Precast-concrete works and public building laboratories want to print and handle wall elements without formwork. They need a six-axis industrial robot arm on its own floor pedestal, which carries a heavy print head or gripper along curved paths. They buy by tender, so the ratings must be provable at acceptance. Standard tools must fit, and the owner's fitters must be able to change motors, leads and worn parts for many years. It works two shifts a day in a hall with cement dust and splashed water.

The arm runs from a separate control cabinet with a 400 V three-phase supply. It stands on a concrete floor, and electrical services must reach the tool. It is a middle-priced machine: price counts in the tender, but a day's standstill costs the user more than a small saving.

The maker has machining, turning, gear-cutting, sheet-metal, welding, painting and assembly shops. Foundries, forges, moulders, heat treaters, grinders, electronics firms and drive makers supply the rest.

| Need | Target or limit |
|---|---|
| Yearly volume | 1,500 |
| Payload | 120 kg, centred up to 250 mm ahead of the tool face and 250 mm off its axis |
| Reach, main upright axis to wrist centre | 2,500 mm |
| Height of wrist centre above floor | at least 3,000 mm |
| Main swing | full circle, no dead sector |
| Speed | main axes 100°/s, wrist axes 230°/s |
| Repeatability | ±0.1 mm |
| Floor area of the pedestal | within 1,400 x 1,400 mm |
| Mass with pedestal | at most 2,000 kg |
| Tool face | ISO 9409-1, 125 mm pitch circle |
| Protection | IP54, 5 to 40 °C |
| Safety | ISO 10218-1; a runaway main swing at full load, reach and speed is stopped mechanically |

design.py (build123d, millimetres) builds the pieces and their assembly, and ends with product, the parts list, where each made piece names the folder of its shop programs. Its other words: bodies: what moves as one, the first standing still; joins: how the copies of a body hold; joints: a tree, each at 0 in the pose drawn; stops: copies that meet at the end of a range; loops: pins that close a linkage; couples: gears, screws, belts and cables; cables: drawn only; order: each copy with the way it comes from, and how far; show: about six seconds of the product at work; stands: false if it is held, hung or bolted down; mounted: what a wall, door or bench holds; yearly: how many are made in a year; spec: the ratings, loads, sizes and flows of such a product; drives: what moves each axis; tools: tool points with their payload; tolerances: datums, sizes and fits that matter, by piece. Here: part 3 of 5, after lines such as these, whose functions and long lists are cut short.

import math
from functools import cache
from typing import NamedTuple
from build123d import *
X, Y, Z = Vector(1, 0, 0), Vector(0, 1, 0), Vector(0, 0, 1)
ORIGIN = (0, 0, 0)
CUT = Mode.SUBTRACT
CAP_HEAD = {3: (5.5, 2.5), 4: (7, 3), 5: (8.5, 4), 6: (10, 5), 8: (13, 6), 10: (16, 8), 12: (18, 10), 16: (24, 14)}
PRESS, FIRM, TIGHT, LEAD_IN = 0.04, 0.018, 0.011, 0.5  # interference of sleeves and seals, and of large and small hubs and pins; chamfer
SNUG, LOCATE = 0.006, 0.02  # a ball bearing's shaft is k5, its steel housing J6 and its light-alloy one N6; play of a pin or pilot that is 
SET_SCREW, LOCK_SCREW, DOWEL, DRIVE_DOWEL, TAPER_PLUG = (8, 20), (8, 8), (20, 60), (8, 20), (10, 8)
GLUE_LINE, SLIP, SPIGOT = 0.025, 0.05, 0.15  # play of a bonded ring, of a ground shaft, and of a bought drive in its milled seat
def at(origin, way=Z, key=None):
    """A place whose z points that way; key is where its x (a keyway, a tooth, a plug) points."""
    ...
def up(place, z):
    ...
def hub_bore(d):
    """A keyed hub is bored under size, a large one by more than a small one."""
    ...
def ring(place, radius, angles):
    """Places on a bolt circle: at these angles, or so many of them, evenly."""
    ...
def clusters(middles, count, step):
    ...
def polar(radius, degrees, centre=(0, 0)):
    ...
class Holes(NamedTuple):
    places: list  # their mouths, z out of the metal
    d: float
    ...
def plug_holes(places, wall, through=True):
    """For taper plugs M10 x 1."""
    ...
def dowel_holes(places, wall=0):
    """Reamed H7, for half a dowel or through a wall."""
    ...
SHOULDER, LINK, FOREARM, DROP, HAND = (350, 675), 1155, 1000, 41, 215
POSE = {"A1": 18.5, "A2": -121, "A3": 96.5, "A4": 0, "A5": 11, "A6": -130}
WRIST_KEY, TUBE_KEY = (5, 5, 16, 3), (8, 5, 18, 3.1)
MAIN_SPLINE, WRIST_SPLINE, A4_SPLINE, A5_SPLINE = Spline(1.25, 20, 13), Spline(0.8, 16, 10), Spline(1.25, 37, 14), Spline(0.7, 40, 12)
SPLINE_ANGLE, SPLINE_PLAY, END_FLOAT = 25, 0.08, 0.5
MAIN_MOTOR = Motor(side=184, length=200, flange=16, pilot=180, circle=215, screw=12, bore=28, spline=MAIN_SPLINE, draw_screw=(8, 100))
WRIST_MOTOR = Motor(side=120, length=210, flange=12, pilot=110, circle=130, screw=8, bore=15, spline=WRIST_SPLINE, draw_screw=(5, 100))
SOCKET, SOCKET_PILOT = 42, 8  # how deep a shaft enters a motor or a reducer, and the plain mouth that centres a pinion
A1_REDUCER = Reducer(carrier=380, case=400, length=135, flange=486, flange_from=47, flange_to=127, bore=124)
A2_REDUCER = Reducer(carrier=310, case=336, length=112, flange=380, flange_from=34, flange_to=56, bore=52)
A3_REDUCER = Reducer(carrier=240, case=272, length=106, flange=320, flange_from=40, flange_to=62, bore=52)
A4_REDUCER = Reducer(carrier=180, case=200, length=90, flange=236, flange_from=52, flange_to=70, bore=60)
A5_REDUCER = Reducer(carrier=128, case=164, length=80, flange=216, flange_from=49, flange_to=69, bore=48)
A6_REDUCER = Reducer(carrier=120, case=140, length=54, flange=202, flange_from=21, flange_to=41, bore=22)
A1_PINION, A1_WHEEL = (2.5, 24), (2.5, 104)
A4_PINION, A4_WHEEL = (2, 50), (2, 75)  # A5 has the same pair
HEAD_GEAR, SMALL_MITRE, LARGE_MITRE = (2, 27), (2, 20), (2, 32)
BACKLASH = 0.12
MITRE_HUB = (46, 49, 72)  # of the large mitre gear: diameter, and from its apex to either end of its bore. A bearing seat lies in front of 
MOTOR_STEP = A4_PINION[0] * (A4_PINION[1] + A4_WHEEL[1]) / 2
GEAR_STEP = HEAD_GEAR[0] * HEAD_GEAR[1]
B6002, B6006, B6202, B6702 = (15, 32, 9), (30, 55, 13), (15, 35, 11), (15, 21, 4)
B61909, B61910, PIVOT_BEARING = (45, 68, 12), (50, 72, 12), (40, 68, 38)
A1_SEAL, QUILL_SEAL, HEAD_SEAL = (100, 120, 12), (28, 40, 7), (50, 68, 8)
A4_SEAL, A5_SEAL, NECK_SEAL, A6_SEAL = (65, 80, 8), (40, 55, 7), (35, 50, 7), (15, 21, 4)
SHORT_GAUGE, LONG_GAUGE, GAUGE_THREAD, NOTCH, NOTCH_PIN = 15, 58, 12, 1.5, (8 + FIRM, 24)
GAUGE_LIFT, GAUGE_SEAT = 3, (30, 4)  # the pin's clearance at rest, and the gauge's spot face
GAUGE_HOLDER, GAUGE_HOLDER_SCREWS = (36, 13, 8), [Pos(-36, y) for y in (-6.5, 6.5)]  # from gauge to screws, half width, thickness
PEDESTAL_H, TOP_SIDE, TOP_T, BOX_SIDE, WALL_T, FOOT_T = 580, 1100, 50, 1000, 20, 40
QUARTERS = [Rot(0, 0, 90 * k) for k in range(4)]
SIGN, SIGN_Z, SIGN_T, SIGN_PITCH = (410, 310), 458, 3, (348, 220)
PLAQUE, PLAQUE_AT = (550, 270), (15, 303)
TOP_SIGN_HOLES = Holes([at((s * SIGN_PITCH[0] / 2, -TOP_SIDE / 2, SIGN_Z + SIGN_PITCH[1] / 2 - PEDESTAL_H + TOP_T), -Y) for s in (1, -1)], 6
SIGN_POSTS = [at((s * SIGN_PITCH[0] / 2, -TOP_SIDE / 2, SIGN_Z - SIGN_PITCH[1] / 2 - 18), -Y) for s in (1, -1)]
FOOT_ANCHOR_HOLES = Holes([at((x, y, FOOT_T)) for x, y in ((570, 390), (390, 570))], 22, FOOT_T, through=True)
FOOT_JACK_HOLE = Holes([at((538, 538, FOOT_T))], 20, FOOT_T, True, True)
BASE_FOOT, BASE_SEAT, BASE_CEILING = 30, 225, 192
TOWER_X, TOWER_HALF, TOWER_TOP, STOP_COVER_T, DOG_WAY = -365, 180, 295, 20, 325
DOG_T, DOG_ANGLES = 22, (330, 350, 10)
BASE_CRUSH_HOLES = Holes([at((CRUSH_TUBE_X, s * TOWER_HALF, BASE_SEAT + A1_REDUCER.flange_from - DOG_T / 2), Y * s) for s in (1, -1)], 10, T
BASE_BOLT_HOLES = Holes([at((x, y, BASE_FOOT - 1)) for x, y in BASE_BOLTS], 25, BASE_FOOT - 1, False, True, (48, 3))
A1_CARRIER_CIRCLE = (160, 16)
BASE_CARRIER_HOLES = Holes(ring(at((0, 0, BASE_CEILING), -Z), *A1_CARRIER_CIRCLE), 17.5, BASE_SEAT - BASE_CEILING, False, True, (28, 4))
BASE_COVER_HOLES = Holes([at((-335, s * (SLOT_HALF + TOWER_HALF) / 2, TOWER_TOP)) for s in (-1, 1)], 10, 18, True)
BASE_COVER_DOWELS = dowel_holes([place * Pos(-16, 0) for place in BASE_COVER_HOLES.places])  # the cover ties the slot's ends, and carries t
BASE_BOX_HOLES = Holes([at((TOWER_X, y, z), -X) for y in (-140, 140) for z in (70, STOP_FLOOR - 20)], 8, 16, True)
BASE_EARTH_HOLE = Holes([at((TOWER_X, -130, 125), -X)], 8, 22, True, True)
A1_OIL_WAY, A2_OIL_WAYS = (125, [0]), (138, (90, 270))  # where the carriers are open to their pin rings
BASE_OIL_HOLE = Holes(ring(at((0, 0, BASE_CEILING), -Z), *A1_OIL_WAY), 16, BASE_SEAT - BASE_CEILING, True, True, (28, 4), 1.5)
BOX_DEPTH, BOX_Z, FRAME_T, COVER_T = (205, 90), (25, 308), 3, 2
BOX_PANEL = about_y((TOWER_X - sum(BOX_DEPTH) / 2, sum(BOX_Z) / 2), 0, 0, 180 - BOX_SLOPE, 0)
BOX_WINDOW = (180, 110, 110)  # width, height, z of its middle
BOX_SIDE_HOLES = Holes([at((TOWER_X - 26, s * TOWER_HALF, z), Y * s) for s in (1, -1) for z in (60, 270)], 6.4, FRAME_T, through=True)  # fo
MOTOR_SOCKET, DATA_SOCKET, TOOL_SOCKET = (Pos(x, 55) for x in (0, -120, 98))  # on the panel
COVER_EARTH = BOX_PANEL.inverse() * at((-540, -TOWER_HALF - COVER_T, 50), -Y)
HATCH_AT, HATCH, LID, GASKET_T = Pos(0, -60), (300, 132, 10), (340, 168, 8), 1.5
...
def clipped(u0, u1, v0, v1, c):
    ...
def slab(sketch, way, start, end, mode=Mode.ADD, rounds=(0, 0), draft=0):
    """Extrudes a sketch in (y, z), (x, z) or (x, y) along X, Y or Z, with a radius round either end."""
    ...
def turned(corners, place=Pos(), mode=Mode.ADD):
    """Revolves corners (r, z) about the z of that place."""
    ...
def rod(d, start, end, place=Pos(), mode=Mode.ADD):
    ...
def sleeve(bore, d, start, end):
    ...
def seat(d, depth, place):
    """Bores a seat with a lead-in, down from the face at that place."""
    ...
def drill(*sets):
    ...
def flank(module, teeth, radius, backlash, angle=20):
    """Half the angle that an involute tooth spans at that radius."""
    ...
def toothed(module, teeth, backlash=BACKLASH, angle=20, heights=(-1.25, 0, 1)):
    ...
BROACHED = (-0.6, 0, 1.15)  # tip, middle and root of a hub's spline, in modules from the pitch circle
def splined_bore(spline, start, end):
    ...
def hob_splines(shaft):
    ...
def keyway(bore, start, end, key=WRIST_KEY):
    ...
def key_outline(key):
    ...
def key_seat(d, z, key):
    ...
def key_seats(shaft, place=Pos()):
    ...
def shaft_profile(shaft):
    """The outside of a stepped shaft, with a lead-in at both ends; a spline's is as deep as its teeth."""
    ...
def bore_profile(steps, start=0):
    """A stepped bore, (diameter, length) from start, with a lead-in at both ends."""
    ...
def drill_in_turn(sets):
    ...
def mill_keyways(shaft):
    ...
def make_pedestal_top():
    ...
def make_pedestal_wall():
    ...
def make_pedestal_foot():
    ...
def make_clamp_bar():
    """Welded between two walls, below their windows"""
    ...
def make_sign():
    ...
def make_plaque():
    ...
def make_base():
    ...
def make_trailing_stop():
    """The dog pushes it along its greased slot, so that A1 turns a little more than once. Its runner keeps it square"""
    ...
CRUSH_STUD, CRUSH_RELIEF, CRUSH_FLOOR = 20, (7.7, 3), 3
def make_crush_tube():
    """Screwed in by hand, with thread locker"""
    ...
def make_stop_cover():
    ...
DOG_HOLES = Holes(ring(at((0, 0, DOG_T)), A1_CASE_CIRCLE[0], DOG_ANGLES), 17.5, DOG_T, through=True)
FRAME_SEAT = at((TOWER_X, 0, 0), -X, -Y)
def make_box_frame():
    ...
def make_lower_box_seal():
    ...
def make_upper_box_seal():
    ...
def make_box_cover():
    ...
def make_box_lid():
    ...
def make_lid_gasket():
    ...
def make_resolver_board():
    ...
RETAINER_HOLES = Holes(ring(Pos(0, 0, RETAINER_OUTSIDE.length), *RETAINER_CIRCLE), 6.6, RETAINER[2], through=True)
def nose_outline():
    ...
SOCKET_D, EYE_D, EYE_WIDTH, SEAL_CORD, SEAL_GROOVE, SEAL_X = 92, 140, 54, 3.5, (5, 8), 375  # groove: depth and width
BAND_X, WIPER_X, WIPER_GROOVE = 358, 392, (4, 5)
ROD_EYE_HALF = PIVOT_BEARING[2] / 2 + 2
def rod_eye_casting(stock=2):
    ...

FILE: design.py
def make_rod_eye():
    with BuildPart() as eye:
        add(rod_eye_casting())
        slab(oblong(-EYE_SHANK, SOCKET_D, -SOCKET_D, SOCKET_D), Z, -ROD_EYE_HALF, ROD_EYE_HALF, Mode.INTERSECT)
        seat(PIVOT_BEARING[1] - PRESS, 2 * ROD_EYE_HALF - 2, Pos(0, 0, ROD_EYE_HALF))
        drill_in_turn([ROD_EYE_HOLE, ROD_EYE_LOCK])
    return eye.part


PIVOT_PIN, FLAT_WIDTH = Shaft([(PIVOT_BEARING[0] - LOCATE, PIN_LENGTH)], []), 10
PIN_FLATS = [at(way * PIN_FLAT + Z * z, way, Z) for way, z in zip((Y, -X), PIN_FLAT_AT)]


def make_pivot_pin():
    with BuildPart() as pin:
        turned([(0, 0), *shaft_profile(PIVOT_PIN), (0, PIN_LENGTH)])
        extrude([place * oblong(-FLAT_WIDTH / 2, FLAT_WIDTH / 2, -20, 20) for place in PIN_FLATS], 5, mode=CUT)
        drill(PIN_HOLES)
    return pin.part


def make_pin_plate():
    with BuildPart() as plate:
        with BuildSketch():
            Circle(25)
            with Locations([(p.position.X, 0) for p in PIN_HOLES.places]):
                Circle(4.5, mode=CUT)
        extrude(amount=PLATE_T)
    return plate.part


# Zeroing

def make_notch_pin():
    top = NOTCH_PIN[1]
    with BuildPart() as pin:
        add(plain_shaft(Shaft([NOTCH_PIN], [])))
        slab(outline([(0, top - NOTCH), (2 * NOTCH, top + NOTCH), (-2 * NOTCH, top + NOTCH)]), X, -NOTCH_PIN[0], NOTCH_PIN[0], CUT)
    return pin.part


GAUGE_HOLDER_THREAD = Holes([Pos(0, 0, GAUGE_HOLDER[2])], GAUGE_THREAD, GAUGE_HOLDER[2], True, True)
GAUGE_HOLDER_HOLES = Holes([up(place, GAUGE_HOLDER[2]) for place in GAUGE_HOLDER_SCREWS], 5.3, GAUGE_HOLDER[2], through=True)


def gauge_holder_outline():
    length, half, _ = GAUGE_HOLDER
    return outline([(-length - 7, -half, 3), (11, -half, 11), (11, half, 11), (-length - 7, half, 3)])


def make_gauge_holder():
    with BuildPart() as holder:
        extrude(gauge_holder_outline(), GAUGE_HOLDER[2])
        drill(GAUGE_HOLDER_THREAD, GAUGE_HOLDER_HOLES)
    return holder.part


# Shafts, sleeves and gears

def plain_shaft(shaft, bore=None):
    """A turned shaft or tube with its splines and keyways."""
    inside = bore_profile(bore or [(shaft.bore, shaft.length)]) if shaft.bore else [(0, 0), (0, shaft.length)]
    with BuildPart() as piece:
        turned(shaft_profile(shaft) + inside[::-1])
        hob_splines(shaft)
        if shaft.keys:
            mill_keyways(shaft)
    return piece.part


SPINDLE_SEAT = (B6702[1], A6_SEAL[2] + B6702[2])  # the thin outer ring floats in it
SPINDLE_BORE = [SPINDLE_SEAT, (A5_SPINDLE.bore, A5_SPINDLE.length - SPINDLE_SEAT[1])]
SLEEVE_OUTSIDE = Shaft([(NECK_SLEEVE[0] + 8, 6), (NECK_SLEEVE[0] + PRESS, 56), (NECK_SLEEVE[0] - 2, NECK_SLEEVE[1] - 62)], [], 48)
SLEEVE_BORE = [(B6006[1], 43), (SLEEVE_OUTSIDE.bore, 112), (NECK_SEAL[1], NECK_SEAL[2] + 2), B6006[1:]]
CARTRIDGE_OUTSIDE = Shaft([(CARTRIDGE[0] + 0.025, CARTRIDGE[2] - CARTRIDGE[1] - B61910[2]), (CARTRIDGE[0] + SNUG, B61910[2])], [], 28)
CARTRIDGE_BORE = [B6002[1:], (CARTRIDGE_OUTSIDE.bore, CROSS_SHAFT.steps[1][1]), B6002[1:]]
IDLER_LIP = (GEAR_WIDTH - B6002[2]) / 2
IDLER_STUD = Shaft([(15 + 0.025, 20), (20, IDLER_LIP + 1), (B6002[0], B6002[2] + 1)], [])
IDLER_BORE = [(28, IDLER_LIP), (B6002[1] - TIGHT, GEAR_WIDTH - IDLER_LIP)]  # here the outer ring turns, and is the tight one
A1_TEETH_WIDTH, PINION_HUB = 26, (32, WHEEL_X - PINION_X)
QUILL_HOLE, A1_HOLE, A1_SCREW_SEAT = 5.5, 9, (15, 16)  # for the draw screws
WHEEL_HUB = Shaft([(A4_SEAL[0] - SLIP, 51), (56, 2)], [], cones=[(0, 1, 2.5, 7)])  # the seals run on these two hubs
A5_HUB = Shaft([(A5_SEAL[0] - SLIP, 44)], [], cones=[(0, 0, 1.6, 3), (0, 1, 1.6, 5)])
WHEEL_BEARING_Z, SNAP_RING = 11, (51.7, 56.3, 1.5)
WHEEL_BORE = [(B6006[1], WHEEL_BEARING_Z + B6006[2]), (50, 2), (hub_bore(45), 27)]
SNAP_GROOVE = (SNAP_RING[1], WHEEL_BEARING_Z - SNAP_RING[2] - 0.1, WHEEL_BEARING_Z)
A5_WHEEL_BORE, A5_TEETH_Z = [(hub_bore(30), A5_HUB.length)], PINION_X - A5_TUBE_X


def make_a2_quill():
    return plain_shaft(A2_QUILL)


def make_a3_quill():
    return plain_shaft(A3_QUILL)


def make_motor_quill():
    with BuildPart() as quill:
        add(plain_shaft(MOTOR_QUILL))
        rod(QUILL_HOLE, 0, MOTOR_QUILL.length, mode=CUT)
    return quill.part


def drive_tube(shaft, puller):
    with BuildPart() as tube:
        add(plain_shaft(shaft))
        rod(puller[0], 0, puller[2], mode=CUT)
    return tube.part


def make_a4_tube():
    return drive_tube(A4_TUBE, A4_PULLER)


def make_a5_tube():
    return drive_tube(A5_TUBE, A5_PULLER)


def make_a6_shaft():
    return plain_shaft(A6_SHAFT)


def make_a5_spindle():
    return plain_shaft(A5_SPINDLE, SPINDLE_BORE)


def make_a6_spindle():
    return plain_shaft(A6_SPINDLE)


def make_cross_shaft():
    with BuildPart() as shaft:
        add(plain_shaft(CROSS_SHAFT))
        drill(CROSS_PULLER)
    return shaft.part


def make_neck_sleeve():
    return plain_shaft(SLEEVE_OUTSIDE, SLEEVE_BORE)


def make_bearing_cartridge():
    return plain_shaft(CARTRIDGE_OUTSIDE, CARTRIDGE_BORE)


def make_idler_stud():
    return plain_shaft(IDLER_STUD)


def coupling_bore(spline, length):
    """It opens in a funnel toward the long shaft, which enters it unseen."""
    tips = spline.module * (spline.teeth / 2 + BROACHED[0])
    return [(tips + 2.5, 0), (tips, 2.5), (tips, length - LEAD_IN), (tips + LEAD_IN, length)]


def coupling(spline, d, length, _):
    with BuildPart() as piece:
        turned(shaft_profile(Shaft([(d, length)], [])) + coupling_bore(spline, length)[::-1])
        splined_bore(spline, 0, length)
    return piece.part


def make_outer_coupling():
    return coupling(*OUTER_COUPLING)


def make_inner_coupling():
    return coupling(*INNER_COUPLING)


def bore_through(steps):
    turned([(0, 0), *bore_profile(steps), (0, sum(length for _, length in steps))], mode=CUT)


def make_a1_pinion():
    top = A1_SHANK.length + A1_TEETH_WIDTH
    with BuildPart() as pinion:
        turned([(0, 0), *shaft_profile(A1_SHANK)[:-2], (A1_SHANK.steps[-1][0] / 2, A1_SHANK.length), (0, A1_SHANK.length)])
        slab(toothed(*A1_PINION), Z, A1_SHANK.length, top)
        hob_splines(A1_SHANK)
        rod(A1_HOLE, 0, top, mode=CUT)
        rod(A1_SCREW_SEAT[0], top - A1_SCREW_SEAT[1], top, mode=CUT)
    return pinion.part


def make_a4_pinion():
    """The A5 motor carries the same one, turned round."""
    d, length = PINION_HUB
    with BuildPart() as pinion:
        rod(d, 0, length)
        slab(toothed(*A4_PINION), Z, length, length + GEAR_WIDTH)
        bore_through([(hub_bore(15), length + GEAR_WIDTH)])
        keyway(15, 0, length + GEAR_WIDTH)
    return pinion.part


def make_a4_wheel():
    with BuildPart() as wheel:
        extrude(toothed(*A4_WHEEL), GEAR_WIDTH)
        add(plain_shaft(WHEEL_HUB))
        bore_through(WHEEL_BORE)
        rod(*SNAP_GROOVE, mode=CUT)
        keyway(45, 0, WHEEL_HUB.length, TUBE_KEY)
    return wheel.part


def make_a5_wheel():
    with BuildPart() as wheel:
        add(plain_shaft(A5_HUB))
        slab(toothed(*A4_WHEEL), Z, A5_TEETH_Z, A5_TEETH_Z + GEAR_WIDTH)
        bore_through(A5_WHEEL_BORE)
        keyway(30, 0, A5_HUB.length, TUBE_KEY)
    return wheel.part


def make_head_gear():
    with BuildPart() as gear:
        extrude(toothed(*HEAD_GEAR), GEAR_WIDTH)
        bore_through([(hub_bore(15), GEAR_WIDTH)])
        keyway(15, 0, GEAR_WIDTH)
    return gear.part


def make_idler_gear():
    with BuildPart() as gear:
        extrude(toothed(*HEAD_GEAR), GEAR_WIDTH)
        bore_through(IDLER_BORE)
    return gear.part


# Bought drive parts

def mitre_gear(module, teeth, face, bore, key, key_from, back):
    """A straight mitre gear with its apex at the origin; back: the corners of its web, hub and bore, from the heel inward."""
    cone, virtual, s = module * teeth / math.sqrt(2), teeth * math.sqrt(2), math.sqrt(0.5)
    toe = (cone - face) / cone

    def spot(height, scale=1):
        return (cone + height * module) * s * scale, (cone - height * module) * s * scale

    def gap(scale):
        half = [(h, 180 / teeth - flank(module, virtual, cone + h * module, 1.5 * BACKLASH) / s) for h in (-1.25, -0.5, 0, 0.5, 1.2)]
        return Wire.make_polygon([(*polar(spot(h, scale)[0], 180 / teeth + way * a), spot(h, scale)[1]) for way in (1, -1) for h, a in half[::way]])

    with BuildPart() as gear:
        turned([spot(-1.7, toe), spot(1, toe), spot(1), spot(-2), *back])
        with PolarLocations(0, teeth):
            add(Solid.make_loft([gap(toe - 0.04), gap(1.04)], True), mode=CUT)
        keyway(bore, key_from, max(z for _, z in back), key)
    return gear.part


def make_small_mitre():
    return mitre_gear(*SMALL_MITRE, 8, 15, WRIST_KEY, 0, [(14.5, 23), (14.5, 37), (hub_bore(15) / 2, 37), (hub_bore(15) / 2, 16)])


def make_large_mitre():
    (d, floor, back), bore, ring_seat, mouth = MITRE_HUB, hub_bore(30) / 2, (B6202[1] + GLUE_LINE) / 2, MITRE_HUB[1] - B6202[2]
    return mitre_gear(*LARGE_MITRE, 11, 30, TUBE_KEY, floor, [(27, 42), (d / 2, 42), (d / 2, back), (bore + LEAD_IN, back), (bore, back - LEAD_IN), (bore, floor),
                                                              (ring_seat, floor), (ring_seat, mouth), (18, mouth - 1), (18, 26)])


def make_key(key):
    with BuildPart() as piece:
        extrude(key_outline(key), key[1])
    return piece.part


def make_inner_ring(bore, d, width):
    ball = min((d - bore) * 0.14, width * 0.3)
    with BuildPart() as inner:
        turned(sleeve(bore, bore + 0.32 * (d - bore), 0, width))
        with Locations((0, 0, width / 2)):
            Torus((bore + d) / 4, ball + 0.05, mode=CUT)
    return inner.part


def make_outer_ring(bore, d, width):
    """With its balls or rollers, drawn as one ring"""
    with BuildPart() as outer:
        turned(sleeve(d - 0.32 * (d - bore), d, 0, width))
        with Locations((0, 0, width / 2)):
            Torus((bore + d) / 4, min((d - bore) * 0.14, width * 0.3))
    return outer.part


def make_shaft_seal(bore, d, width):
    """It is open to +z, toward the oil."""
    r, outer, t = bore / 2 - 0.3, (d + PRESS) / 2, min(1.5, (d - bore) / 8)
    with BuildPart() as seal:
        turned([(r + 1, 0), (outer, 0), (outer, width), (outer - t, width), (outer - t, t), (r + 1 + t, t), (r + 1 + t, width - 1), (r + 1, width - 1), (r, width - 1 - t)])
    return seal.part


def make_wiper():
    r, (depth, width) = ROD / 2, WIPER_GROOVE
    with BuildPart() as wiper:
        turned([(r + 0.5, 0), (r + depth, 0), (r + depth, width), (r + 2, width), (r + 1.8, 2.5), (r + 0.6, width), (r - 0.3, width), (r + 0.5, 2)])
    return wiper.part


def make_split_ring(bore, d, width, gap):
    with BuildPart() as split:
        turned(sleeve(bore, d, 0, width))
        slab(oblong(0, d, -gap / 2, gap / 2), Z, 0, width, CUT)
    return split.part


def make_guide_band(d):
    return make_split_ring(d - 2 * GUIDE_BAND[0], d, GUIDE_BAND[1] - 0.3, 3)


def make_u_cup(bore):
    """Its lips open to +z, toward the oil; each is pressed back by 0.6."""
    lip = [(2.15, 0), (2.4, 0.4), (2.25, 2.8), (3.1, 5.7), (2.3, 7), (1.2, 7)]  # from the middle of the section
    middle = (bore + SEAL_GROOVE[0]) / 2
    with BuildPart() as cup:
        turned([*((middle + r, z) for r, z in lip), (middle, 3.9), *((middle - r, z) for r, z in lip[::-1])])
    return cup.part


def make_o_ring(bore):
    with BuildPart() as o_ring:
        Torus((bore + SEAL_CORD) / 2, SEAL_CORD / 2)
    return o_ring.part


def motor_plugs(motor):
    """The ends of the power plug and of the resolver plug."""
    return [at((motor.side / 2 + 34, y, motor.length - 32), X) for y in (20, -20)]


def motor_rooms(motor):
    """Where the stator, the brake and the resolver lie, and the radii of the stator and the shaft."""
    return (34, motor.length - 76), (motor.length - 48, motor.length - 14), (motor.length - 4, motor.length + 16), round(motor.side * 0.42), motor.bore / 2 + 9


def make_motor_housing(motor):
    half, length = motor.side / 2, motor.length
    stator, brake, resolver, radius, shaft = motor_rooms(motor)
    corners = ring(Pos(), motor.circle / 2, 4)
    with BuildPart() as housing:
        slab(clipped(-half, half, -half, half, 8), Z, 0, motor.flange)
        slab(clipped(3 - half, half - 3, 3 - half, half - 3, half * 0.42), Z, motor.flange, length - 60)
        slab(clipped(1 - half, half - 1, 1 - half, half - 1, half * 0.4), Z, length - 60, length, rounds=(0, 6))
        turned([(0, length), (half * 0.7, length), (half * 0.66, length + 26, 6), (0, length + 26)])
        rod(motor.pilot, -4, 0)
        for plug, d in zip(motor_plugs(motor), (30, 24)):
            turned([(0, -36), (d / 2 - 2, -36), (d / 2 - 2, -26), (d / 2, -26), (d / 2, -8), (d / 2 - 4, 0), (0, 0)], plug)
        rod(motor.screw * 1.5 + 6, motor.flange, length, corners, CUT)
        rod(motor.screw * 1.125, 0, motor.flange, corners, CUT)
        turned([(0, -4), (shaft + 0.1, -4), (shaft + 0.1, 18), (radius, 18), (radius, brake[1]), (shaft + 0.1, brake[1]), (shaft + 0.1, resolver[0]),
                (28, resolver[0]), (28, resolver[1] + 4), (0, resolver[1] + 4)], mode=CUT)
    return housing.part


def make_motor_stator(motor):
    (start, end), _, _, radius, _ = motor_rooms(motor)
    gap = radius * 0.62
    with BuildPart() as stator:
        turned(sleeve(2 * gap, 2 * radius, start, end))
        turned([(gap + 2, start - 13, 6), (radius - 3, start - 13, 6), (radius - 3, end + 13, 6), (gap + 2, end + 13, 6)])
    return stator.part


def draw_thread(motor):
    """In the floor of the rotor's socket, for the screw that draws a pinion home."""
    return Holes([at((0, 0, SOCKET + END_FLOAT), -Z)], motor.draw_screw[0], 2.5 * motor.draw_screw[0], True)


def make_motor_rotor(motor):
    (start, end), brake, resolver, radius, shaft = motor_rooms(motor)
    with BuildPart() as rotor:
        rod(2 * shaft, 0, resolver[0])
        rod(20, 0, resolver[1])
        rod(2 * (radius * 0.62 - 1), start, end)
        rod(2 * shaft + 8, 18.1, brake[0] - 0.1)
        splined_bore(motor.spline, 0, SOCKET + END_FLOAT)
        seat(motor.bore, SOCKET_PILOT + 1, at(ORIGIN, -Z))
        drill(draw_thread(motor))
    return rotor.part


def make_motor_brake(motor):
    _, (start, end), _, radius, shaft = motor_rooms(motor)
    with BuildPart() as brake:
        turned(sleeve(2 * shaft + 0.4, 2 * radius - 8, start, end))
        turned(sleeve(2 * radius - 20, 2 * radius, start + 5, start + 11), mode=CUT)
    return brake.part


def make_motor_resolver(motor):
    with BuildPart() as resolver:
        turned(sleeve(21, 56, *motor_rooms(motor)[2]))
    return resolver.part


def flange_holes(reducer, circle, d, from_carrier_side=True, sunk=0):
    thick = reducer.flange_to - reducer.flange_from
    mouth = Pos(0, 0, reducer.flange_from) * Rot(180, 0, 0) if from_carrier_side else Pos(0, 0, reducer.flange_to - sunk)
    return Holes([p * mouth for p in ring(Pos(), *circle)], d, thick - sunk, False, True, (15, sunk) if sunk else ())


def carrier_holes(circle, d, depth, z=0):
    return Holes([p * Rot(180, 0, 0) for p in ring(Pos(0, 0, z), *circle)], d, depth, True)


REDUCERS = {"A1": A1_REDUCER, "A2": A2_REDUCER, "A3": A3_REDUCER, "A4": A4_REDUCER, "A5": A5_REDUCER, "A6": A6_REDUCER}
LIDS = {"A2": 6, "A5": 12}  # where the case is the output, a lid carries the input's far end: the room behind the carrier
CASE_HOLES = {"A1": flange_holes(A1_REDUCER, A1_CASE_CIRCLE, 17.5), "A2": flange_holes(A2_REDUCER, A2_CASE_CIRCLE, 11),
              "A3": flange_holes(A3_REDUCER, A3_CASE_CIRCLE, 11), "A4": flange_holes(A4_REDUCER, A4_CASE_CIRCLE, 11),
              "A5": flange_holes(A5_REDUCER, A5_CASE_CIRCLE, 9, False, 9), "A6": flange_holes(A6_REDUCER, A6_CASE_CIRCLE, 9)}
CARRIER_HOLES = {"A1": carrier_holes(A1_CARRIER_CIRCLE, 16, 26), "A2": carrier_holes(A2_CARRIER_CIRCLE, 16, 26),
                 "A3": carrier_holes(A3_CARRIER_CIRCLE, 12, 22), "A4": carrier_holes(A4_CARRIER_CIRCLE, 8, 19),
                 "A5": Holes(ring(Pos(0, 0, A5_REDUCER.length - LIDS["A5"]), *A5_CARRIER_CIRCLE), 9, A5_REDUCER.length - LIDS["A5"], through=True),
                 "A6": carrier_holes(A6_CARRIER_CIRCLE, 10, 20, FLANGE_SPIGOT[1])}
CAP_THREADS = Holes(ring(Pos(0, 0, A5_REDUCER.flange_to), *CAP_CIRCLE), 8, A5_REDUCER.flange_to - A5_REDUCER.flange_from, True, True)

CARRIER_WAYS = {"A1": Holes(ring(at(ORIGIN, -Z), *A1_OIL_WAY), 20, A1_REDUCER.length, through=True),  # for the oil, in line with the plugs
                "A2": Holes(ring(at(ORIGIN, -Z), *A2_OIL_WAYS), 18, A2_REDUCER.length, through=True),
                "A5": dowel_holes(ring(at(ORIGIN, -Z), *A5_DOWEL_CIRCLE)),
                "A6": dowel_holes(ring(at((0, 0, FLANGE_SPIGOT[1]), -Z), *A6_DOWEL_CIRCLE))}
A4_OIL_HOLES = plug_holes([at((0, s * A4_REDUCER.flange / 2, A4_REDUCER.flange_to - 9), Y * s) for s in (1, -1)], 35)
A4_JACK_HOLES = flange_holes(A4_REDUCER, (A4_CASE_CIRCLE[0], clusters((0, 180), 3, 9.5)), 7)
GAUGE_HOLDER_SEATS = {axis: place.inverse() * up(notch, SHORT_GAUGE - GAUGE_HOLDER[2]) for axis, place, notch in (("A4", A4_SEAT, A4_NOTCH), ("A6", A6_SEAT, A6_NOTCH))}
CASE_THREADS = {"A5": [CAP_THREADS], **{axis: [Holes([place * p for p in GAUGE_HOLDER_SCREWS], 5, 10, True)] for axis, place in GAUGE_HOLDER_SEATS.items()}}
CASE_THREADS["A4"].append(A4_OIL_HOLES)
RIDGE, RUNNING = 12, 0.1  # how far pin ring and eccentrics reach into the carrier, on the diameter; their play


def make_reducer_case(axis):
    r = REDUCERS[axis]
    with BuildPart() as case:
        rod(r.case, 7 if axis == "A1" else 5, r.length)
        if axis == "A6":
            slab(nose_outline(), Z, r.flange_from, r.flange_to, rounds=(2, 0))
            turned([(0, 3), (FLANGE_D / 2 + 4, 3, 3), (FLANGE_D / 2 + 4, r.flange_from), (0, r.flange_from)])
        else:
            turned([(0, r.flange_from), (r.flange / 2, r.flange_from, 1), (r.flange / 2, r.flange_to, 1), (0, r.flange_to)])
        if axis == "A1":
            with BuildSketch(Plane.XY.offset(r.flange_from)):
                with PolarLocations(r.flange / 2, SCALLOPS):
                    RectangleRounded(56, 40, 10)
            extrude(amount=38, mode=CUT)
        if axis == "A4":
            extrude(GAUGE_HOLDER_SEATS[axis] * Pos(-GAUGE_HOLDER[0], 0) * oblong(-9, 9, -14, 14, 3), -14)
            drill(A4_JACK_HOLES)
        rod(r.carrier + 2 * RUNNING, 0, r.length, mode=CUT)
        turned(sleeve(r.carrier - RIDGE + 2 * RUNNING, r.carrier + 2, r.length * 0.4 + RUNNING, r.length * 0.7 - RUNNING))
        if axis in LIDS:
            turned(sleeve(r.bore, r.carrier + 2, r.length - 3, r.length))
        if axis == "A5":
            rod(15, 0, LIDS[axis], [Rot(0, 0, POSE[axis]) * place for place in CARRIER_HOLES[axis].places], CUT)
        drill(CASE_HOLES[axis], *CASE_THREADS.get(axis, []))
    return case.part


def make_reducer_carrier(axis):
    r = REDUCERS[axis]
    end = r.length - LIDS.get(axis, 0)
    with BuildPart() as carrier:
        turned([(0, 0), (r.carrier / 2 - 1, 0), (r.carrier / 2, 1), (r.carrier / 2, end), (0, end)])
        if axis == "A5":
            rod(70, -4, 0)
        if axis == "A6":
            rod(FLANGE_SPIGOT[0], 0, FLANGE_SPIGOT[1], mode=CUT)
        turned(sleeve(r.carrier - RIDGE, r.carrier + 2, r.length * 0.4, r.length * 0.7), mode=CUT)
        rod(r.bore, -4, r.length, mode=CUT)
        rod(r.bore + RIDGE, r.length * 0.4, r.length * 0.7, mode=CUT)
        drill(CARRIER_HOLES[axis])
        if axis in CARRIER_WAYS:
            drill(CARRIER_WAYS[axis])
    return carrier.part


def make_reducer_input(axis):
    r = REDUCERS[axis]
    start, end = {"A1": (20, r.length + 2), "A4": (10, r.length + 8), "A5": (MITRE_HUB[2] + BODY_Y[0], r.length), "A6": (15, r.length)}.get(axis, (0.5, r.length))
    with BuildPart() as shaft:
        rod(r.bore - 2 * RUNNING, start, end)
        rod(r.bore + RIDGE - 2 * RUNNING, r.length * 0.4 + RUNNING, r.length * 0.7 - RUNNING)
        if axis == "A1":  # the centre gear
            slab(toothed(*A1_WHEEL), Z, end, end + A1_TEETH_WIDTH)
            rod(A1_SEAL[0] + 6, 0, end + A1_TEETH_WIDTH, mode=CUT)
        if axis == "A2":
            splined_bore(MAIN_SPLINE, 0, SOCKET + END_FLOAT)
        if axis == "A3":
            splined_bore(MAIN_SPLINE, end - SOCKET - END_FLOAT, end)
        if axis == "A4":
            rod(OUTER_COUPLING[1] + 2, 0, end, mode=CUT)
            splined_bore(A4_SPLINE, end - 30, end)
        for stub, d, tip, middle, key in (("A5", 30, MITRE_HUB[1] + BODY_Y[0], 12.5, TUBE_KEY), ("A6", 15, 75, 65, WRIST_KEY)):
            if axis == stub:
                rod(d + TIGHT, tip, r.length / 2)
                extrude(key_seat(d, middle, key) * key_outline(key), key[1])
    return shaft.part


# Standard parts and fittings

def hexagon(flats, start, end, mode=Mode.ADD):
    slab(outline([polar(flats / math.sqrt(3), 60 * k) for k in range(6)]), Z, start, end, mode)


def shank(d, length):
    return [(0, -length), (d / 2 - 0.6, -length), (d / 2, 0.6 - length), (d / 2, 0)]


@cache
def make_cap_screw(d, length):
    head, key = CAP_HEAD[d]
    with BuildPart() as screw:
        turned([*shank(d, length), (head / 2, 0), (head / 2, 0.9 * d), (head / 2 - 0.09 * d, d), (0, d)])
        hexagon(key, 0.45 * d, d, CUT)
    return screw.part


def hex_head(flats, height):
    corner = flats / math.sqrt(3)
    hexagon(flats, 0, height)
    turned([(0, 0), (flats / 2, 0), (corner + 0.1, 0.062 * flats), (corner + 0.1, height - 0.062 * flats), (flats / 2, height), (0, height)], mode=Mode.INTERSECT)


def make_hex_bolt(d, length):
    with BuildPart() as bolt:
        hex_head(1.5 * d, 0.625 * d)
        turned([*shank(d, length), (0, 0)])
    return bolt.part


def make_nut(d, flats, height):
    with BuildPart() as nut:
        hex_head(flats, height)
        rod(d, 0, height, mode=CUT)
    return nut.part


def make_washer(bore, d, thick):
    with BuildPart() as washer:
        turned(sleeve(bore, d, 0, thick))
    return washer.part


def make_set_screw(d, length):
    """Taper plugs have this shape too"""
    with BuildPart() as screw:
        turned([*shank(d, length), (0, 0)])
        hexagon(d / 2, -min(6, length / 2), 0, CUT)
    return screw.part


def make_dowel(d, length):
    r, c = d / 2, d / 10
    with BuildPart() as dowel:
        turned([(0, 0), (r - c, 0), (r, c), (r, length - c), (r - c, length), (0, length)])
    return dowel.part


def make_spring_pin(d, length, wall=1.5, slot=1):
    """ISO 8752, as it sits in its holes. It yields to the difference in pitch between a bought carrier and the piece on it."""
    r, c = (d + PRESS) / 2, wall / 2
    with BuildPart() as pin:
        turned([(r - wall, 0), (r - c, 0), (r, 2), (r, length - 2), (r - c, length), (r - wall, length)])
        slab(oblong(0, d, -slot / 2, slot / 2), Z, 0, length, CUT)
    return pin.part


EARTH_WASHER, LUG_T, LUG_MOUTH = (8.4, 15, 0.8), 2, at((20.75, 0, 3.4), X)


def make_earth_lug():
    with BuildPart() as lug:
        rod(12.5, 0, LUG_T)
        slab(oblong(0, 13, -3, 3), Z, 0, LUG_T)
        rod(6.8, -10, 0, LUG_MOUTH)
        rod(4.5, -9, 0, LUG_MOUTH, CUT)
        rod(EARTH_WASHER[0], 0, LUG_T, mode=CUT)
    return lug.part


def make_clinch_nut():
    with BuildPart() as nut:
        turned([(2.5, -0.9), (3.2, -0.9), (3.2, 0), (4.35, 0), (4.35, 2), (2.5, 2)])
    return nut.part


def make_grommet():
    """It is slit to each hole, grips the cables and takes their pull"""
    width, height, z = BOX_WINDOW
    with BuildPart() as grommet:
        with BuildSketch():
            with Locations((0, z)):
                RectangleRounded(width + 3, height + 3, 21.5)
            for y, z, d in ENTRIES.values():
                with Locations((-y, z)):
                    Circle(d / 2, mode=CUT)
        extrude(amount=-20)
    return grommet.part


def make_cable_star():
    """It is slit to each hole, and its clamp squeezes it onto the leads"""
    with BuildPart() as star:
        with BuildSketch():
            Circle((TOOL_CLAMP[0] + STAR_SQUEEZE) / 2)
            for lead, spot in STAR_WAYS.items():
                with Locations(spot):
                    Circle(ENTRIES[lead][2] / 2, mode=CUT)
        extrude(amount=STAR_T / 2, both=True)
    return star.part


def make_anchor(d, length):
    """Its 170 mm that are bonded into the floor are left off"""
    with BuildPart() as anchor:
        turned([*shank(d, length), (0, 0)])
    return anchor.part


def make_oil_plug():
    with BuildPart() as plug:
        turned([*shank(16, 11), (10.5, 0), (10.5, 4, 1), (0, 4)])
        hexagon(8, -3.5, 4, CUT)
    return plug.part


def make_filler_plug():
    with BuildPart() as plug:
        hex_head(19, 6)
        turned([*shank(12, 11), (8, 0), (8, 6), (11, 6), (11, 15, 6), (0, 15)])
    return plug.part


def make_zeroing_gauge(reach):
    """Under its cap, with the pin drawn back by its spring."""
    tip = GAUGE_LIFT - reach
    with BuildPart() as gauge:
        hex_head(19, 6)
        turned([(0, tip), (1.5, tip + 2.5), (1.5, tip + 3), (4.9, tip + 3), (4.9, -8), (6, -8), (6, 0), (8, 0), (8, 6), (11, 6), (11, 15, 6), (0, 15)])
    return gauge.part


def make_buffer(d, height, stud, rim):
    with BuildPart() as buffer:
        turned([*shank(*stud), (d / 2, 0), (d / 2, height, rim), (0, height)])
    return buffer.part


def make_breather():
    with BuildPart() as breather:
        hex_head(8, 4)
        turned([*shank(5, 5), (3.5, 0), (3.5, 4), (3, 12, 1), (0, 12)])
    return breather.part


def make_vent_plug():
    with BuildPart() as vent:
        hex_head(14, 4)
        turned([*shank(*TAPER_PLUG), (6, 0), (6, 7, 2), (0, 7)])
    return vent.part


def make_filling_valve():
    with BuildPart() as valve:
        hex_head(17, 10)
        turned([*shank(12, 11), (8, 0), (8, 10), (7, 10), (7, 14), (10, 14), (10, 30, 2), (0, 30)])
    return valve.part


def make_accumulator():
    with BuildPart() as accumulator:
        hex_head(36, 20)
        turned([*shank(18, 14), (16, 0), (16, 24), (64, 50, 62), (64, 164, 62), (16, 190), (16, 200, 3), (0, 200)])
        turned([(0, -14), (5, -14), (5, 30), (58, 55, 56), (58, 159, 56), (0, 186)], mode=CUT)
    return accumulator.part


def make_pressure_gauge():
    with BuildPart() as gauge:
        hex_head(14, 24)
        turned([*shank(12, 11), (6, 24), (31.5, 24, 3), (31.5, 50), (29, 50), (29, 48), (0, 48)])
    return gauge.part


def make_hose_clamp(hose, d, height, half):
    with BuildPart() as clamp:
        slab(oblong(-half - 11, half + 11, 0, height + 8, 4, 0), Y, -CLAMP_WIDTH / 2, CLAMP_WIDTH / 2)
        turned([(0, -CLAMP_WIDTH / 2), (d / 2, -CLAMP_WIDTH / 2, 4), (d / 2, CLAMP_WIDTH / 2, 4), (0, CLAMP_WIDTH / 2)], at((0, 0, height), Y))
        rod(hose, -CLAMP_WIDTH, CLAMP_WIDTH, at((0, 0, height), Y), CUT)
        drill(Holes([Pos(x, 0, height + 8) for x in (-half, half)], 9, height + 8, False, True, (16, d / 2)))
    return clamp.part


GLAND_INSERTS = Holes(GLAND_SCREWS, 6, HOSE_GLAND[2], True, True)
GROMMET_INSERT = Holes([HOSE_EXIT.inverse() * place for place in LINK_GROMMET_HOLE.raised(-18)], 6, 14, True)


def make_hose_gland():
    """Its two halves, whose ribs lie in the hose's grooves, are drawn as one"""
    bore, (neck, flange, thick), reach = ARM_CLAMP[0] / 2, HOSE_GLAND, GLAND_SCREWS[1].position.X + 8
    with BuildPart() as gland:
        rod(flange, -thick, 0)
        slab(oblong(-reach, reach, -9, 9, 8), Z, -thick, 0)
        rod(2 * bore + 2, -thick, 0, mode=CUT)
        turned([(bore, -30, 2), (neck / 2, -30, 1), (neck / 2, 7, 0.8), (bore + 3, 7, 1), (bore, -2, 20)])
        drill(GLAND_INSERTS)
    return gland.part


def make_hose_grommet():
    """Slit along one side, and 1.5 larger than the cast hole; its ribs lie in the hose's grooves"""
    bore, outside, (start, end) = ARM_CLAMP[0] / 2, HOSE_EXIT_D / 2 + 0.75, HOSE_GROMMET
    with BuildPart() as grommet:
        turned([(bore, start, 3), (outside - 3, start), (outside, start + 6), (outside, end, 4), (bore + 9, end, 5), (bore, end - 18, 50)])
        drill(GROMMET_INSERT)
    return grommet.part


CONDUIT_LENGTH, CONDUIT_PITCH = 728, 8


def make_conduit():
    r, step = TOOL_CLAMP[0] / 2, CONDUIT_PITCH
    wave = [(r - dip, z + dz) for z in range(0, CONDUIT_LENGTH, step) for dip, dz in ((0, 0), (0, 4), (3.5, 6))]
    with BuildPart() as conduit:
        turned([(r - 5, 0), *wave, (r, CONDUIT_LENGTH), (r - 5, CONDUIT_LENGTH)])
    return conduit.part


def make_hose_end():
    r, half = TOOL_CLAMP[0] / 2, CLAMP_WIDTH / 2
    with BuildPart() as end:
        turned([(r - 5, -half), (r, -half), (r, half), (r + 7, half), (r + 7, half + 16, 4), (22, half + 22), (16, half + 22), (16, half + 34, 2),
                (0, half + 34), (0, half + 10), (r - 5, half + 10)])
    return end.part


def make_motor_socket():
    with BuildPart() as socket:
        slab(oblong(-70, 70, -22.5, 22.5, 4), Z, 0, 5)
        slab(oblong(-58, 58, -21, 21, 4), Z, 5, 29)
        slab(oblong(-55, 55, -17, 17, 3), Z, -22, 0)
        slab(oblong(-53, 53, -17, 17, 2), Z, 14, 29, CUT)
        rod(4.5, 0, 5, SOCKET_SCREWS, CUT)
    return socket.part


def make_round_socket():
    with BuildPart() as socket:
        hex_head(36, 6)
        turned([*shank(32, 14), (14, 0), (14, 26), (11, 26), (11, 12), (0, 12)])
    return socket.part


# Where the drives, shafts and bearings stand

FLIP = Rot(180, 0, 0)
REDUCER_AT = {"A1": ON_COLUMN * Pos(0, 0, BASE_SEAT), "A2": ON_LINK * at((0, A2_SEAT_Y, 0), -Y), "A3": ON_FOREARM * A3_SEAT,
              "A4": ON_SHAFTS * Pos(FOREARM, 0, 0) * A4_SEAT, "A5": ON_HEAD * A5_SEAT, "A6": ON_HEAD * A6_SEAT}
CARRIER_AT = {"A1": ON_BASE * Pos(0, 0, BASE_SEAT), "A2": ON_COLUMN * A2_SEAT, "A3": ON_LINK * Pos(0, 0, LINK) * A3_SEAT,
              "A4": ON_WRIST * A4_SEAT, "A5": ON_WRIST * A5_SEAT, "A6": ON_FLANGE * A6_SEAT}
MAIN_MOTORS = [ON_COLUMN * A1_MOTOR_SEAT, ON_COLUMN * A2_MOTOR_SEAT, ON_FOREARM * A3_MOTOR_SEAT]
WRIST_MOTORS = [ON_FOREARM * at((REAR_X - MOTOR_PLATE_T, 0, z), -X) for z in WRIST_MOTOR_Z.values()]
IN_MOTOR = [place * Pos(0, 0, SOCKET) * FLIP for place in MAIN_MOTORS + WRIST_MOTORS]
A4_PHASE = Rot(0, 0, -90)
GEAR_PHASE = 180 + 180 / SMALL_MITRE[1] - POSE["A5"]
CROSS_AXES = [ON_HEAD * at((x, 0, 0), Y) * Rot(0, 0, GEAR_PHASE) for x in (0, 2 * GEAR_STEP)]
IDLER_AXIS = ON_HEAD * at((GEAR_STEP, 0, 0), Y) * Rot(0, 0, 180 + 180 / HEAD_GEAR[1] - GEAR_PHASE)
A5_PHASE, A6_PHASE, GEAR_Y = 180 + 180 / LARGE_MITRE[1], 180 / SMALL_MITRE[1] - GEAR_PHASE, FAR_LEG[1] + 1
CAP_AT, OVAL_AT = REDUCER_AT["A5"] * Pos(0, 0, A5_REDUCER.flange_to), ON_HEAD * at((0, FAR_LEG[1], 0), Y)
FLANGE_AT, PLATE_AT, PANEL_AT = ON_FLANGE * at((HAND - FLANGE_T, 0, 0), X), ON_FOREARM * MOTOR_PLATE_SEAT, ON_BASE * BOX_PANEL
TOP_AT, DOG_AT = Pos(0, 0, PEDESTAL_H - TOP_T), REDUCER_AT["A1"] * Pos(0, 0, A1_REDUCER.flange_from - DOG_T)
PINS_AT = [ON_COLUMN * PIVOT_SEAT * Pos(0, 0, PIVOT_BEARING[2]) * FLIP, ON_LINK * PIN_SEAT * FLIP]
CLAMPS_AT = [*(ON_LINK * p for p in LINK_CLAMPS), ON_COLUMN * SHELF_CLAMPS[0], ON_FOREARM * HOLDER_CLAMPS[0]]
ARM_CLAMPS_AT = [ON_COLUMN * SHELF_CLAMPS[1], ON_FOREARM * HOLDER_CLAMPS[1]]
STARS_AT, STAR_CLAMPS_AT = [LOWER_STAR, ON_COLUMN * UPPER_STAR], [LOWER_CLAMP, ON_COLUMN * UPPER_CLAMP]
HOSE_GLAND_AT, HOSE_GROMMET_AT = ON_LINK * HARNESS_SEAT * Pos(*HARNESS_WAY), ON_LINK * HOSE_EXIT
CONDUIT_AT = ON_LINK * Pos(0, CLAMP_PAD_Y - TOOL_CLAMP[2], (sum(CLAMP_Z) - CONDUIT_LENGTH) / 2)


def in_forearm(x):
    return ON_SHAFTS * at((x, 0, 0), X)


def in_wrist(x):
    return ON_WRIST * at((x, 0, 0), X)


def on(frame, places):
    return [frame * place for place in places]


def heads(frame, holes, height=0):
    return on(frame, holes.raised(height))


B6002_AT = [up(axis, y) for axis in CROSS_AXES for y in (CARTRIDGE[1], CARTRIDGE[2] - B6002[2])] + [up(IDLER_AXIS, GEAR_Y + IDLER_LIP)]
B6006_AT = [in_forearm(WHEEL_X + WHEEL_BEARING_Z), in_wrist(ROOT_X + SLEEVE_BORE[0][1] - B6006[2]), in_wrist(ROOT_X + NECK_SLEEVE[1] - B6006[2])]
B6702_AT = [in_wrist(A5_SPINDLE_X + A6_SEAL[2]), up(IN_MOTOR[5], sum(length for _, length in A6_SHAFT.steps[:2]))]
B6202_AT = in_wrist(-MITRE_HUB[1])
B61909_AT, RETAINER_AT = in_forearm(BULKHEAD[0] + RETAINER_SPIGOT), ON_FOREARM * up(BULKHEAD_SEAT, -RETAINER_SPIGOT)
PIVOT_BEARINGS_AT = [ON_BARREL * at((x, -PIVOT_BEARING[2] / 2, 0), Y) for x in (0, SPAN)]
FORK_WASHER = (40.1, 50, (FORK_GAP - PIVOT_BEARING[2]) / 2)
FORK_WASHERS_AT = [up(PIVOT_BEARINGS_AT[1], y) for y in (-FORK_WASHER[2], PIVOT_BEARING[2])]
KEYED = {"Motor quill-1": (MOTOR_QUILL, IN_MOTOR[3]), "Motor quill-2": (MOTOR_QUILL, IN_MOTOR[4] * A4_PHASE), "A4 tube-1": (A4_TUBE, in_forearm(A4_TUBE_X) * A4_PHASE),
         "A5 tube-1": (A5_TUBE, in_forearm(A5_TUBE_X) * A4_PHASE), "A5 spindle-1": (A5_SPINDLE, in_wrist(A5_SPINDLE_X)),
         "A6 spindle-1": (A6_SPINDLE, in_wrist(A6_SPINDLE_X)), "Cross shaft-1": (CROSS_SHAFT, up(CROSS_AXES[0], CROSS_Y)),
         "Cross shaft-2": (CROSS_SHAFT, up(CROSS_AXES[1], CROSS_Y))}
KEYS = {"Wrist key": WRIST_KEY, "Tube key": TUBE_KEY}
KEYS_AT = {name: [place for shaft, frame in KEYED.values() if shaft.key == key for place in key_seats(shaft, frame)] for name, key in KEYS.items()}
PINIONS_AT = [in_forearm(PINION_X) * Pos(0, -MOTOR_STEP), in_forearm(WHEEL_X + GEAR_WIDTH) * Pos(0, MOTOR_STEP) * A4_PHASE * FLIP]
PLUGS_AT = [*heads(ON_BASE, BASE_OIL_HOLE), *heads(ON_COLUMN, COLUMN_OIL_HOLES), *heads(ON_COLUMN, COLUMN_A2_OIL_HOLES), *heads(ON_BARREL, GLAND_PLUG_HOLES)]
TAPER_PLUGS_AT = [place for frame, holes in ((PLATE_AT, PLATE_LEVEL_HOLE), (ON_FOREARM, FOREARM_DRAIN), (REDUCER_AT["A4"], A4_OIL_HOLES), (ON_WRIST, BODY_OIL_HOLES),
                                             (ON_HEAD, HEAD_DRAIN), (OVAL_AT, OVAL_OIL_HOLES)) for place in heads(frame, holes)]
LOCKS_AT = [frame * lock[1].places[0] for frame, lock in ((ON_COLUMN, COLUMN_LOCK), (ON_LINK, LINK_LOCK), (ON_WRIST, BODY_LOCK), (ON_HEAD, HEAD_LOCK))]
ROD_EYE_AT = ON_BARREL * at((SPAN, 0, 0), -Y)
SHIMS_AT = [up(B6202_AT, B6202[2]), *(up(axis, y) for axis in CROSS_AXES for y in (CARTRIDGE[1] - 1, CARTRIDGE[2]))]  # chosen to set the backlash
DOWELS_AT, SPRING_PINS_AT = ([place for frame, holes in joints for place in heads(frame, holes, -DRIVE_DOWEL[1] / 2)] for joints in (
    ((ON_BASE, BASE_COVER_DOWELS), (ON_FOREARM, FOREARM_DOWELS)), ((ON_WRIST, BODY_DOWELS), (CARRIER_AT["A6"], CARRIER_WAYS["A6"]))))
GAUGE_HOLDERS_AT = [REDUCER_AT[axis] * place for axis, place in GAUGE_HOLDER_SEATS.items()]
GAUGES_AT = [*heads(ON_COLUMN, A2_GAUGE), *heads(ON_HEAD, A5_GAUGE), *(up(place, GAUGE_HOLDER[2]) for place in GAUGE_HOLDERS_AT)]
LONG_GAUGES_AT = heads(ON_COLUMN, A1_GAUGE) + heads(ON_LINK, A3_GAUGE)
NOTCHES_AT = [up(place, -NOTCH_PIN[1]) for place in (ON_BASE * A1_NOTCH, ON_LINK * A2_NOTCH, ON_FOREARM * A3_NOTCH, ON_WRIST * A5_NOTCH)]
BUFFERS_AT = heads(ON_LINK, LINK_BUFFER_HOLES) + heads(ON_FOREARM, FOREARM_BUFFER_HOLES)
A5_BUFFERS_AT = heads(ON_HEAD, HEAD_BUFFER_HOLES)
CRUSH_TUBES_AT = [place * FLIP for place in heads(ON_BASE, BASE_CRUSH_HOLES, CRUSH_STUD - BASE_CRUSH_HOLES.depth)]
# Base, box cover and link arm. The paint is masked there, and a serrated washer bites the metal
EARTHS_AT = [*heads(ON_BASE, BASE_EARTH_HOLE, FRAME_T), up(PANEL_AT * COVER_EARTH, -COVER_T) * FLIP, *heads(ON_LINK, LINK_EARTH_HOLE, FRAME_T)]
LUGS_AT = [up(place, EARTH_WASHER[2]) for place in EARTHS_AT]
GASKET_AT = PANEL_AT * HATCH_AT

CLINCH_NUTS_AT = [place * FLIP for place in heads(ON_BASE, BOX_SIDE_HOLES, -FRAME_T) + on(up(GASKET_AT, -COVER_T), LID_SCREWS)]
JACKS_AT = [turn * FOOT_JACK_HOLE.places[0] for turn in QUARTERS]
ANCHORS_AT = [turn * place for turn in QUARTERS for place in FOOT_ANCHOR_HOLES.places]

ORANGE, BLACK, STEEL, ZINC = "#ee6425 paint", "#26292c paint", "steel", "zinc steel"
A1_CASE_HEADS = heads(REDUCER_AT["A1"], CASE_HOLES["A1"])[1:-2]  # the other three hold the dog too

# Socket cap screws of grade 12.9, set with a thread locker that also seals them: thread, length, body, finish, places
SCREWS = {
    "Sign screw": (6, 16, "base", ZINC, heads(TOP_AT, TOP_SIGN_HOLES, SIGN_T)),
    "Sign corner screw": (6, 10, "base", ZINC, [up(p, SIGN_T) for p in SIGN_POSTS]),
    "Earth screw": (8, 20, "base", ZINC, [up(LUGS_AT[0], LUG_T), PANEL_AT * COVER_EARTH]),
    "Link earth screw": (8, 20, "link arm", ZINC, [up(LUGS_AT[2], LUG_T)]),
    "A1 carrier screw": (16, 55, "base", ZINC, heads(ON_BASE, BASE_CARRIER_HOLES)),
    "Stop cover screw": (10, 35, "base", BLACK, heads(ON_BASE, BASE_COVER_HOLES, STOP_COVER_T)),
    "Box screw": (8, 16, "base", ZINC, heads(ON_BASE, BASE_BOX_HOLES, FRAME_T)),
    "Box cover screw": (5, 8, "base", ZINC, heads(ON_BASE, BOX_SIDE_HOLES, COVER_T)),
    "Box lid screw": (5, 10, "base", ZINC, on(up(GASKET_AT, GASKET_T + COVER_T), LID_SCREWS)),
    "Board screw": (3, 8, "base", ZINC, [ON_BASE * BOARD_SEAT * Pos(x, y, STANDOFF + BOARD[2]) for x, y in BOARD_HOLES]),
    "Socket screw": (4, 12, "base", ZINC, [up(PANEL_AT * MOTOR_SOCKET * p, 5) for p in SOCKET_SCREWS]),
    "Lower clamp screw": (8, 80, "base", BLACK, heads(LOWER_CLAMP, BAR_CLAMP_HOLES, TOOL_CLAMP[2] + 8)),
    "Upper clamp screw": (8, 80, "column", BLACK, heads(ON_COLUMN, COLUMN_CLAMP_HOLES, TOOL_CLAMP[2] + 8)),
    "A1 case screw": (16, 100, "column", ORANGE, A1_CASE_HEADS),
    "Dog screw": (16, 120, "column", ORANGE, [DOG_AT * up(p, -DOG_T) * FLIP for p in DOG_HOLES.places]),
    "A2 carrier screw": (16, 50, "column", ORANGE, heads(ON_COLUMN, COLUMN_CARRIER_HOLES)),
    "A1 motor screw": (12, 30, "column", ZINC, heads(ON_COLUMN, COLUMN_A1_HOLES, MAIN_MOTOR.flange)),
    "A2 motor screw": (12, 35, "column", ZINC, heads(ON_COLUMN, COLUMN_A2_HOLES, MAIN_MOTOR.flange)),
    "Shelf screw": (10, 25, "column", ZINC, heads(ON_COLUMN, COLUMN_SHELF_HOLES, SHELF_T)),
    "Shelf long screw": (8, 80, "column", BLACK, heads(ON_COLUMN, SHELF_CLAMP_HOLES, TOOL_CLAMP[2] + 8)[:2]),
    "Shelf short screw": (8, 65, "column", BLACK, heads(ON_COLUMN, SHELF_CLAMP_HOLES, ARM_CLAMP[2] + 8)[2:]),
    "Rear pin screw": (8, 20, "column", ZINC, heads(PINS_AT[0], PIN_HOLES, PLATE_T)),
    "Front pin screw": (8, 20, "link arm", ZINC, heads(PINS_AT[1], PIN_HOLES, PLATE_T)),
    "A2 case screw": (10, 40, "link arm", ORANGE, heads(REDUCER_AT["A2"], CASE_HOLES["A2"])),
    "A3 carrier screw": (12, 45, "link arm", ORANGE, heads(ON_LINK, LINK_CARRIER_HOLES)),
    "Link clamp screw": (8, 80, "link arm", BLACK, heads(ON_LINK, LINK_CLAMP_HOLES, TOOL_CLAMP[2] + 8)),
    "Harness screw": (8, 16, "link arm", ZINC, heads(ON_LINK, LINK_HARNESS_HOLES, FRAME_T)),
    "Gland screw": (6, 16, "link arm", BLACK, heads(HOSE_GLAND_AT, GLAND_INSERTS, FRAME_T)),
    "Grommet screw": (6, 30, "link arm", ORANGE, heads(ON_LINK, LINK_GROMMET_HOLE)),
    "A3 case screw": (10, 45, "forearm", ORANGE, heads(REDUCER_AT["A3"], CASE_HOLES["A3"])),
    "A3 motor screw": (12, 35, "forearm", ZINC, heads(ON_FOREARM, FOREARM_MOTOR_HOLES, MAIN_MOTOR.flange)),
    "Retainer screw": (6, 25, "forearm", ZINC, heads(RETAINER_AT, RETAINER_HOLES)),
    "A1 pinion screw": (*MAIN_MOTOR.draw_screw, "A1 rotor", STEEL, [up(IN_MOTOR[0], A1_SHANK.length + A1_TEETH_WIDTH - A1_SCREW_SEAT[1])]),
    "A4 pinion screw": (*WRIST_MOTOR.draw_screw, "A4 rotor", STEEL, [up(IN_MOTOR[3], MOTOR_QUILL.length)]),
    "A5 pinion screw": (*WRIST_MOTOR.draw_screw, "A5 rotor", STEEL, [up(IN_MOTOR[4], MOTOR_QUILL.length)]),
    "A4 gauge screw": (5, 16, "forearm", ORANGE, heads(GAUGE_HOLDERS_AT[0], GAUGE_HOLDER_HOLES)),
    "A6 gauge screw": (5, 16, "head", ORANGE, heads(GAUGE_HOLDERS_AT[1], GAUGE_HOLDER_HOLES)),
    "Motor plate screw": (8, 30, "forearm", ORANGE, heads(PLATE_AT, PLATE_FIXING_HOLES)),
    "Wrist motor screw": (8, 25, "forearm", ZINC, heads(PLATE_AT, PLATE_MOTOR_HOLES, WRIST_MOTOR.flange)),
    "Holder screw": (8, 25, "forearm", ZINC, heads(ON_FOREARM, FOREARM_PAD_HOLES, HOLDER_T)),
    "Holder long screw": (8, 80, "forearm", BLACK, heads(ON_FOREARM, HOLDER_CLAMP_HOLES, TOOL_CLAMP[2] + 8)[:2]),
    "Holder short screw": (8, 65, "forearm", BLACK, heads(ON_FOREARM, HOLDER_CLAMP_HOLES, ARM_CLAMP[2] + 8)[2:]),
    "A4 case screw": (10, 40, "forearm", ZINC, heads(REDUCER_AT["A4"], CASE_HOLES["A4"])),
    "A4 carrier screw": (8, 35, "wrist", ORANGE, heads(ON_WRIST, BODY_ROOT_HOLES)),
    "A5 carrier screw": (8, 80, "wrist", ZINC, heads(CARRIER_AT["A5"], CARRIER_HOLES["A5"])),
    "A5 case screw": (8, 30, "head", ZINC, heads(REDUCER_AT["A5"], CASE_HOLES["A5"])),
    "Cap screw": (8, 35, "head", ORANGE, heads(CAP_AT, CAP_SCREW_HOLES)),
    "Oval cover screw": (6, 35, "head", ORANGE, heads(OVAL_AT, OVAL_HOLES)),
    "A6 case screw": (8, 35, "head", ORANGE, heads(REDUCER_AT["A6"], CASE_HOLES["A6"])),
    "Flange screw": (10, 25, "flange", ZINC, heads(FLANGE_AT, FLANGE_SCREW_HOLES)),
}


def each(piece, places):
    return [place * piece for place in places]


def screws(name):
    d, length, _, _, places = SCREWS[name]
    return each(make_cap_screw(d, length), places)


if __name__ == "__main__":
    assembly = Compound(children=[
        TOP_AT * make_pedestal_top(),  # Pedestal top-1
        *each(make_pedestal_wall(), [turn * at((0, WALL_T - BOX_SIDE / 2, 0), -Y) for turn in QUARTERS]),  # Pedestal wall
        *each(make_pedestal_foot(), QUARTERS),  # Pedestal foot
        LOWER_CLAMP * make_clamp_bar(),  # Clamp bar-1
        *each(make_anchor(20, 115), [up(p, 115 - FOOT_T) for p in ANCHORS_AT]),  # Anchor
        *each(make_washer(21, 37, 3), ANCHORS_AT),  # Anchor washer
        *each(make_nut(20, 30, 18), [up(p, 3) for p in ANCHORS_AT]),  # Anchor nut
        *each(make_hex_bolt(20, 150), [up(p, 150 - FOOT_T) for p in JACKS_AT]),  # Levelling bolt
        *each(make_nut(20, 30, 10), JACKS_AT),  # Levelling nut
        *each(make_washer(21, 37, 3), [up(p, 10) for p in JACKS_AT]),  # Levelling washer
        at((0, -TOP_SIDE / 2, SIGN_Z), -Y) * make_sign(),  # Sign-1
        *each(make_nut(6, 10, 5.2), [p * FLIP for p in SIGN_POSTS]),  # Sign nut
        at((BOX_SIDE / 2, *PLAQUE_AT), X) * make_plaque(),  # Plaque-1
        ON_BASE * make_base(),  # Base-1
        *each(make_washer(25, 44, 4), heads(ON_BASE, BASE_BOLT_HOLES)),  # Base washer
        *each(make_hex_bolt(24, 65), heads(ON_BASE, BASE_BOLT_HOLES, 4)),  # Base bolt
        up(ON_BASE, BASE_SEAT - A1_SEAL[2]) * make_shaft_seal(*A1_SEAL),  # A1 seal-1
        ON_BASE * make_trailing_stop(),  # Trailing stop-1
        *each(make_crush_tube(), CRUSH_TUBES_AT),  # Crush tube
        up(ON_BASE, TOWER_TOP) * make_stop_cover(),  # Stop cover-1
        ON_BASE * FRAME_SEAT * make_box_frame(),  # Box frame-1
        ON_BASE * FRAME_SEAT * make_lower_box_seal(),  # Lower box seal-1
        ON_BASE * FRAME_SEAT * make_upper_box_seal(),  # Upper box seal-1
        PANEL_AT * make_box_cover(),  # Box cover-1
        GASKET_AT * make_lid_gasket(),  # Lid gasket-1
        up(GASKET_AT, GASKET_T) * make_box_lid(),  # Box lid-1
        *each(make_washer(3, 4.2, STANDOFF), [ON_BASE * BOARD_SEAT * Pos(*p) for p in BOARD_HOLES]),  # Standoff
        up(ON_BASE * BOARD_SEAT, STANDOFF) * make_resolver_board(),  # Resolver board-1
        PANEL_AT * MOTOR_SOCKET * make_motor_socket(),  # Motor socket-1
        *each(make_nut(4, 7, 3.2), [up(PANEL_AT * MOTOR_SOCKET * p, -COVER_T) * FLIP for p in SOCKET_SCREWS]),  # Socket nut
        *each(make_round_socket(), on(PANEL_AT, [DATA_SOCKET, TOOL_SOCKET])),  # Round socket
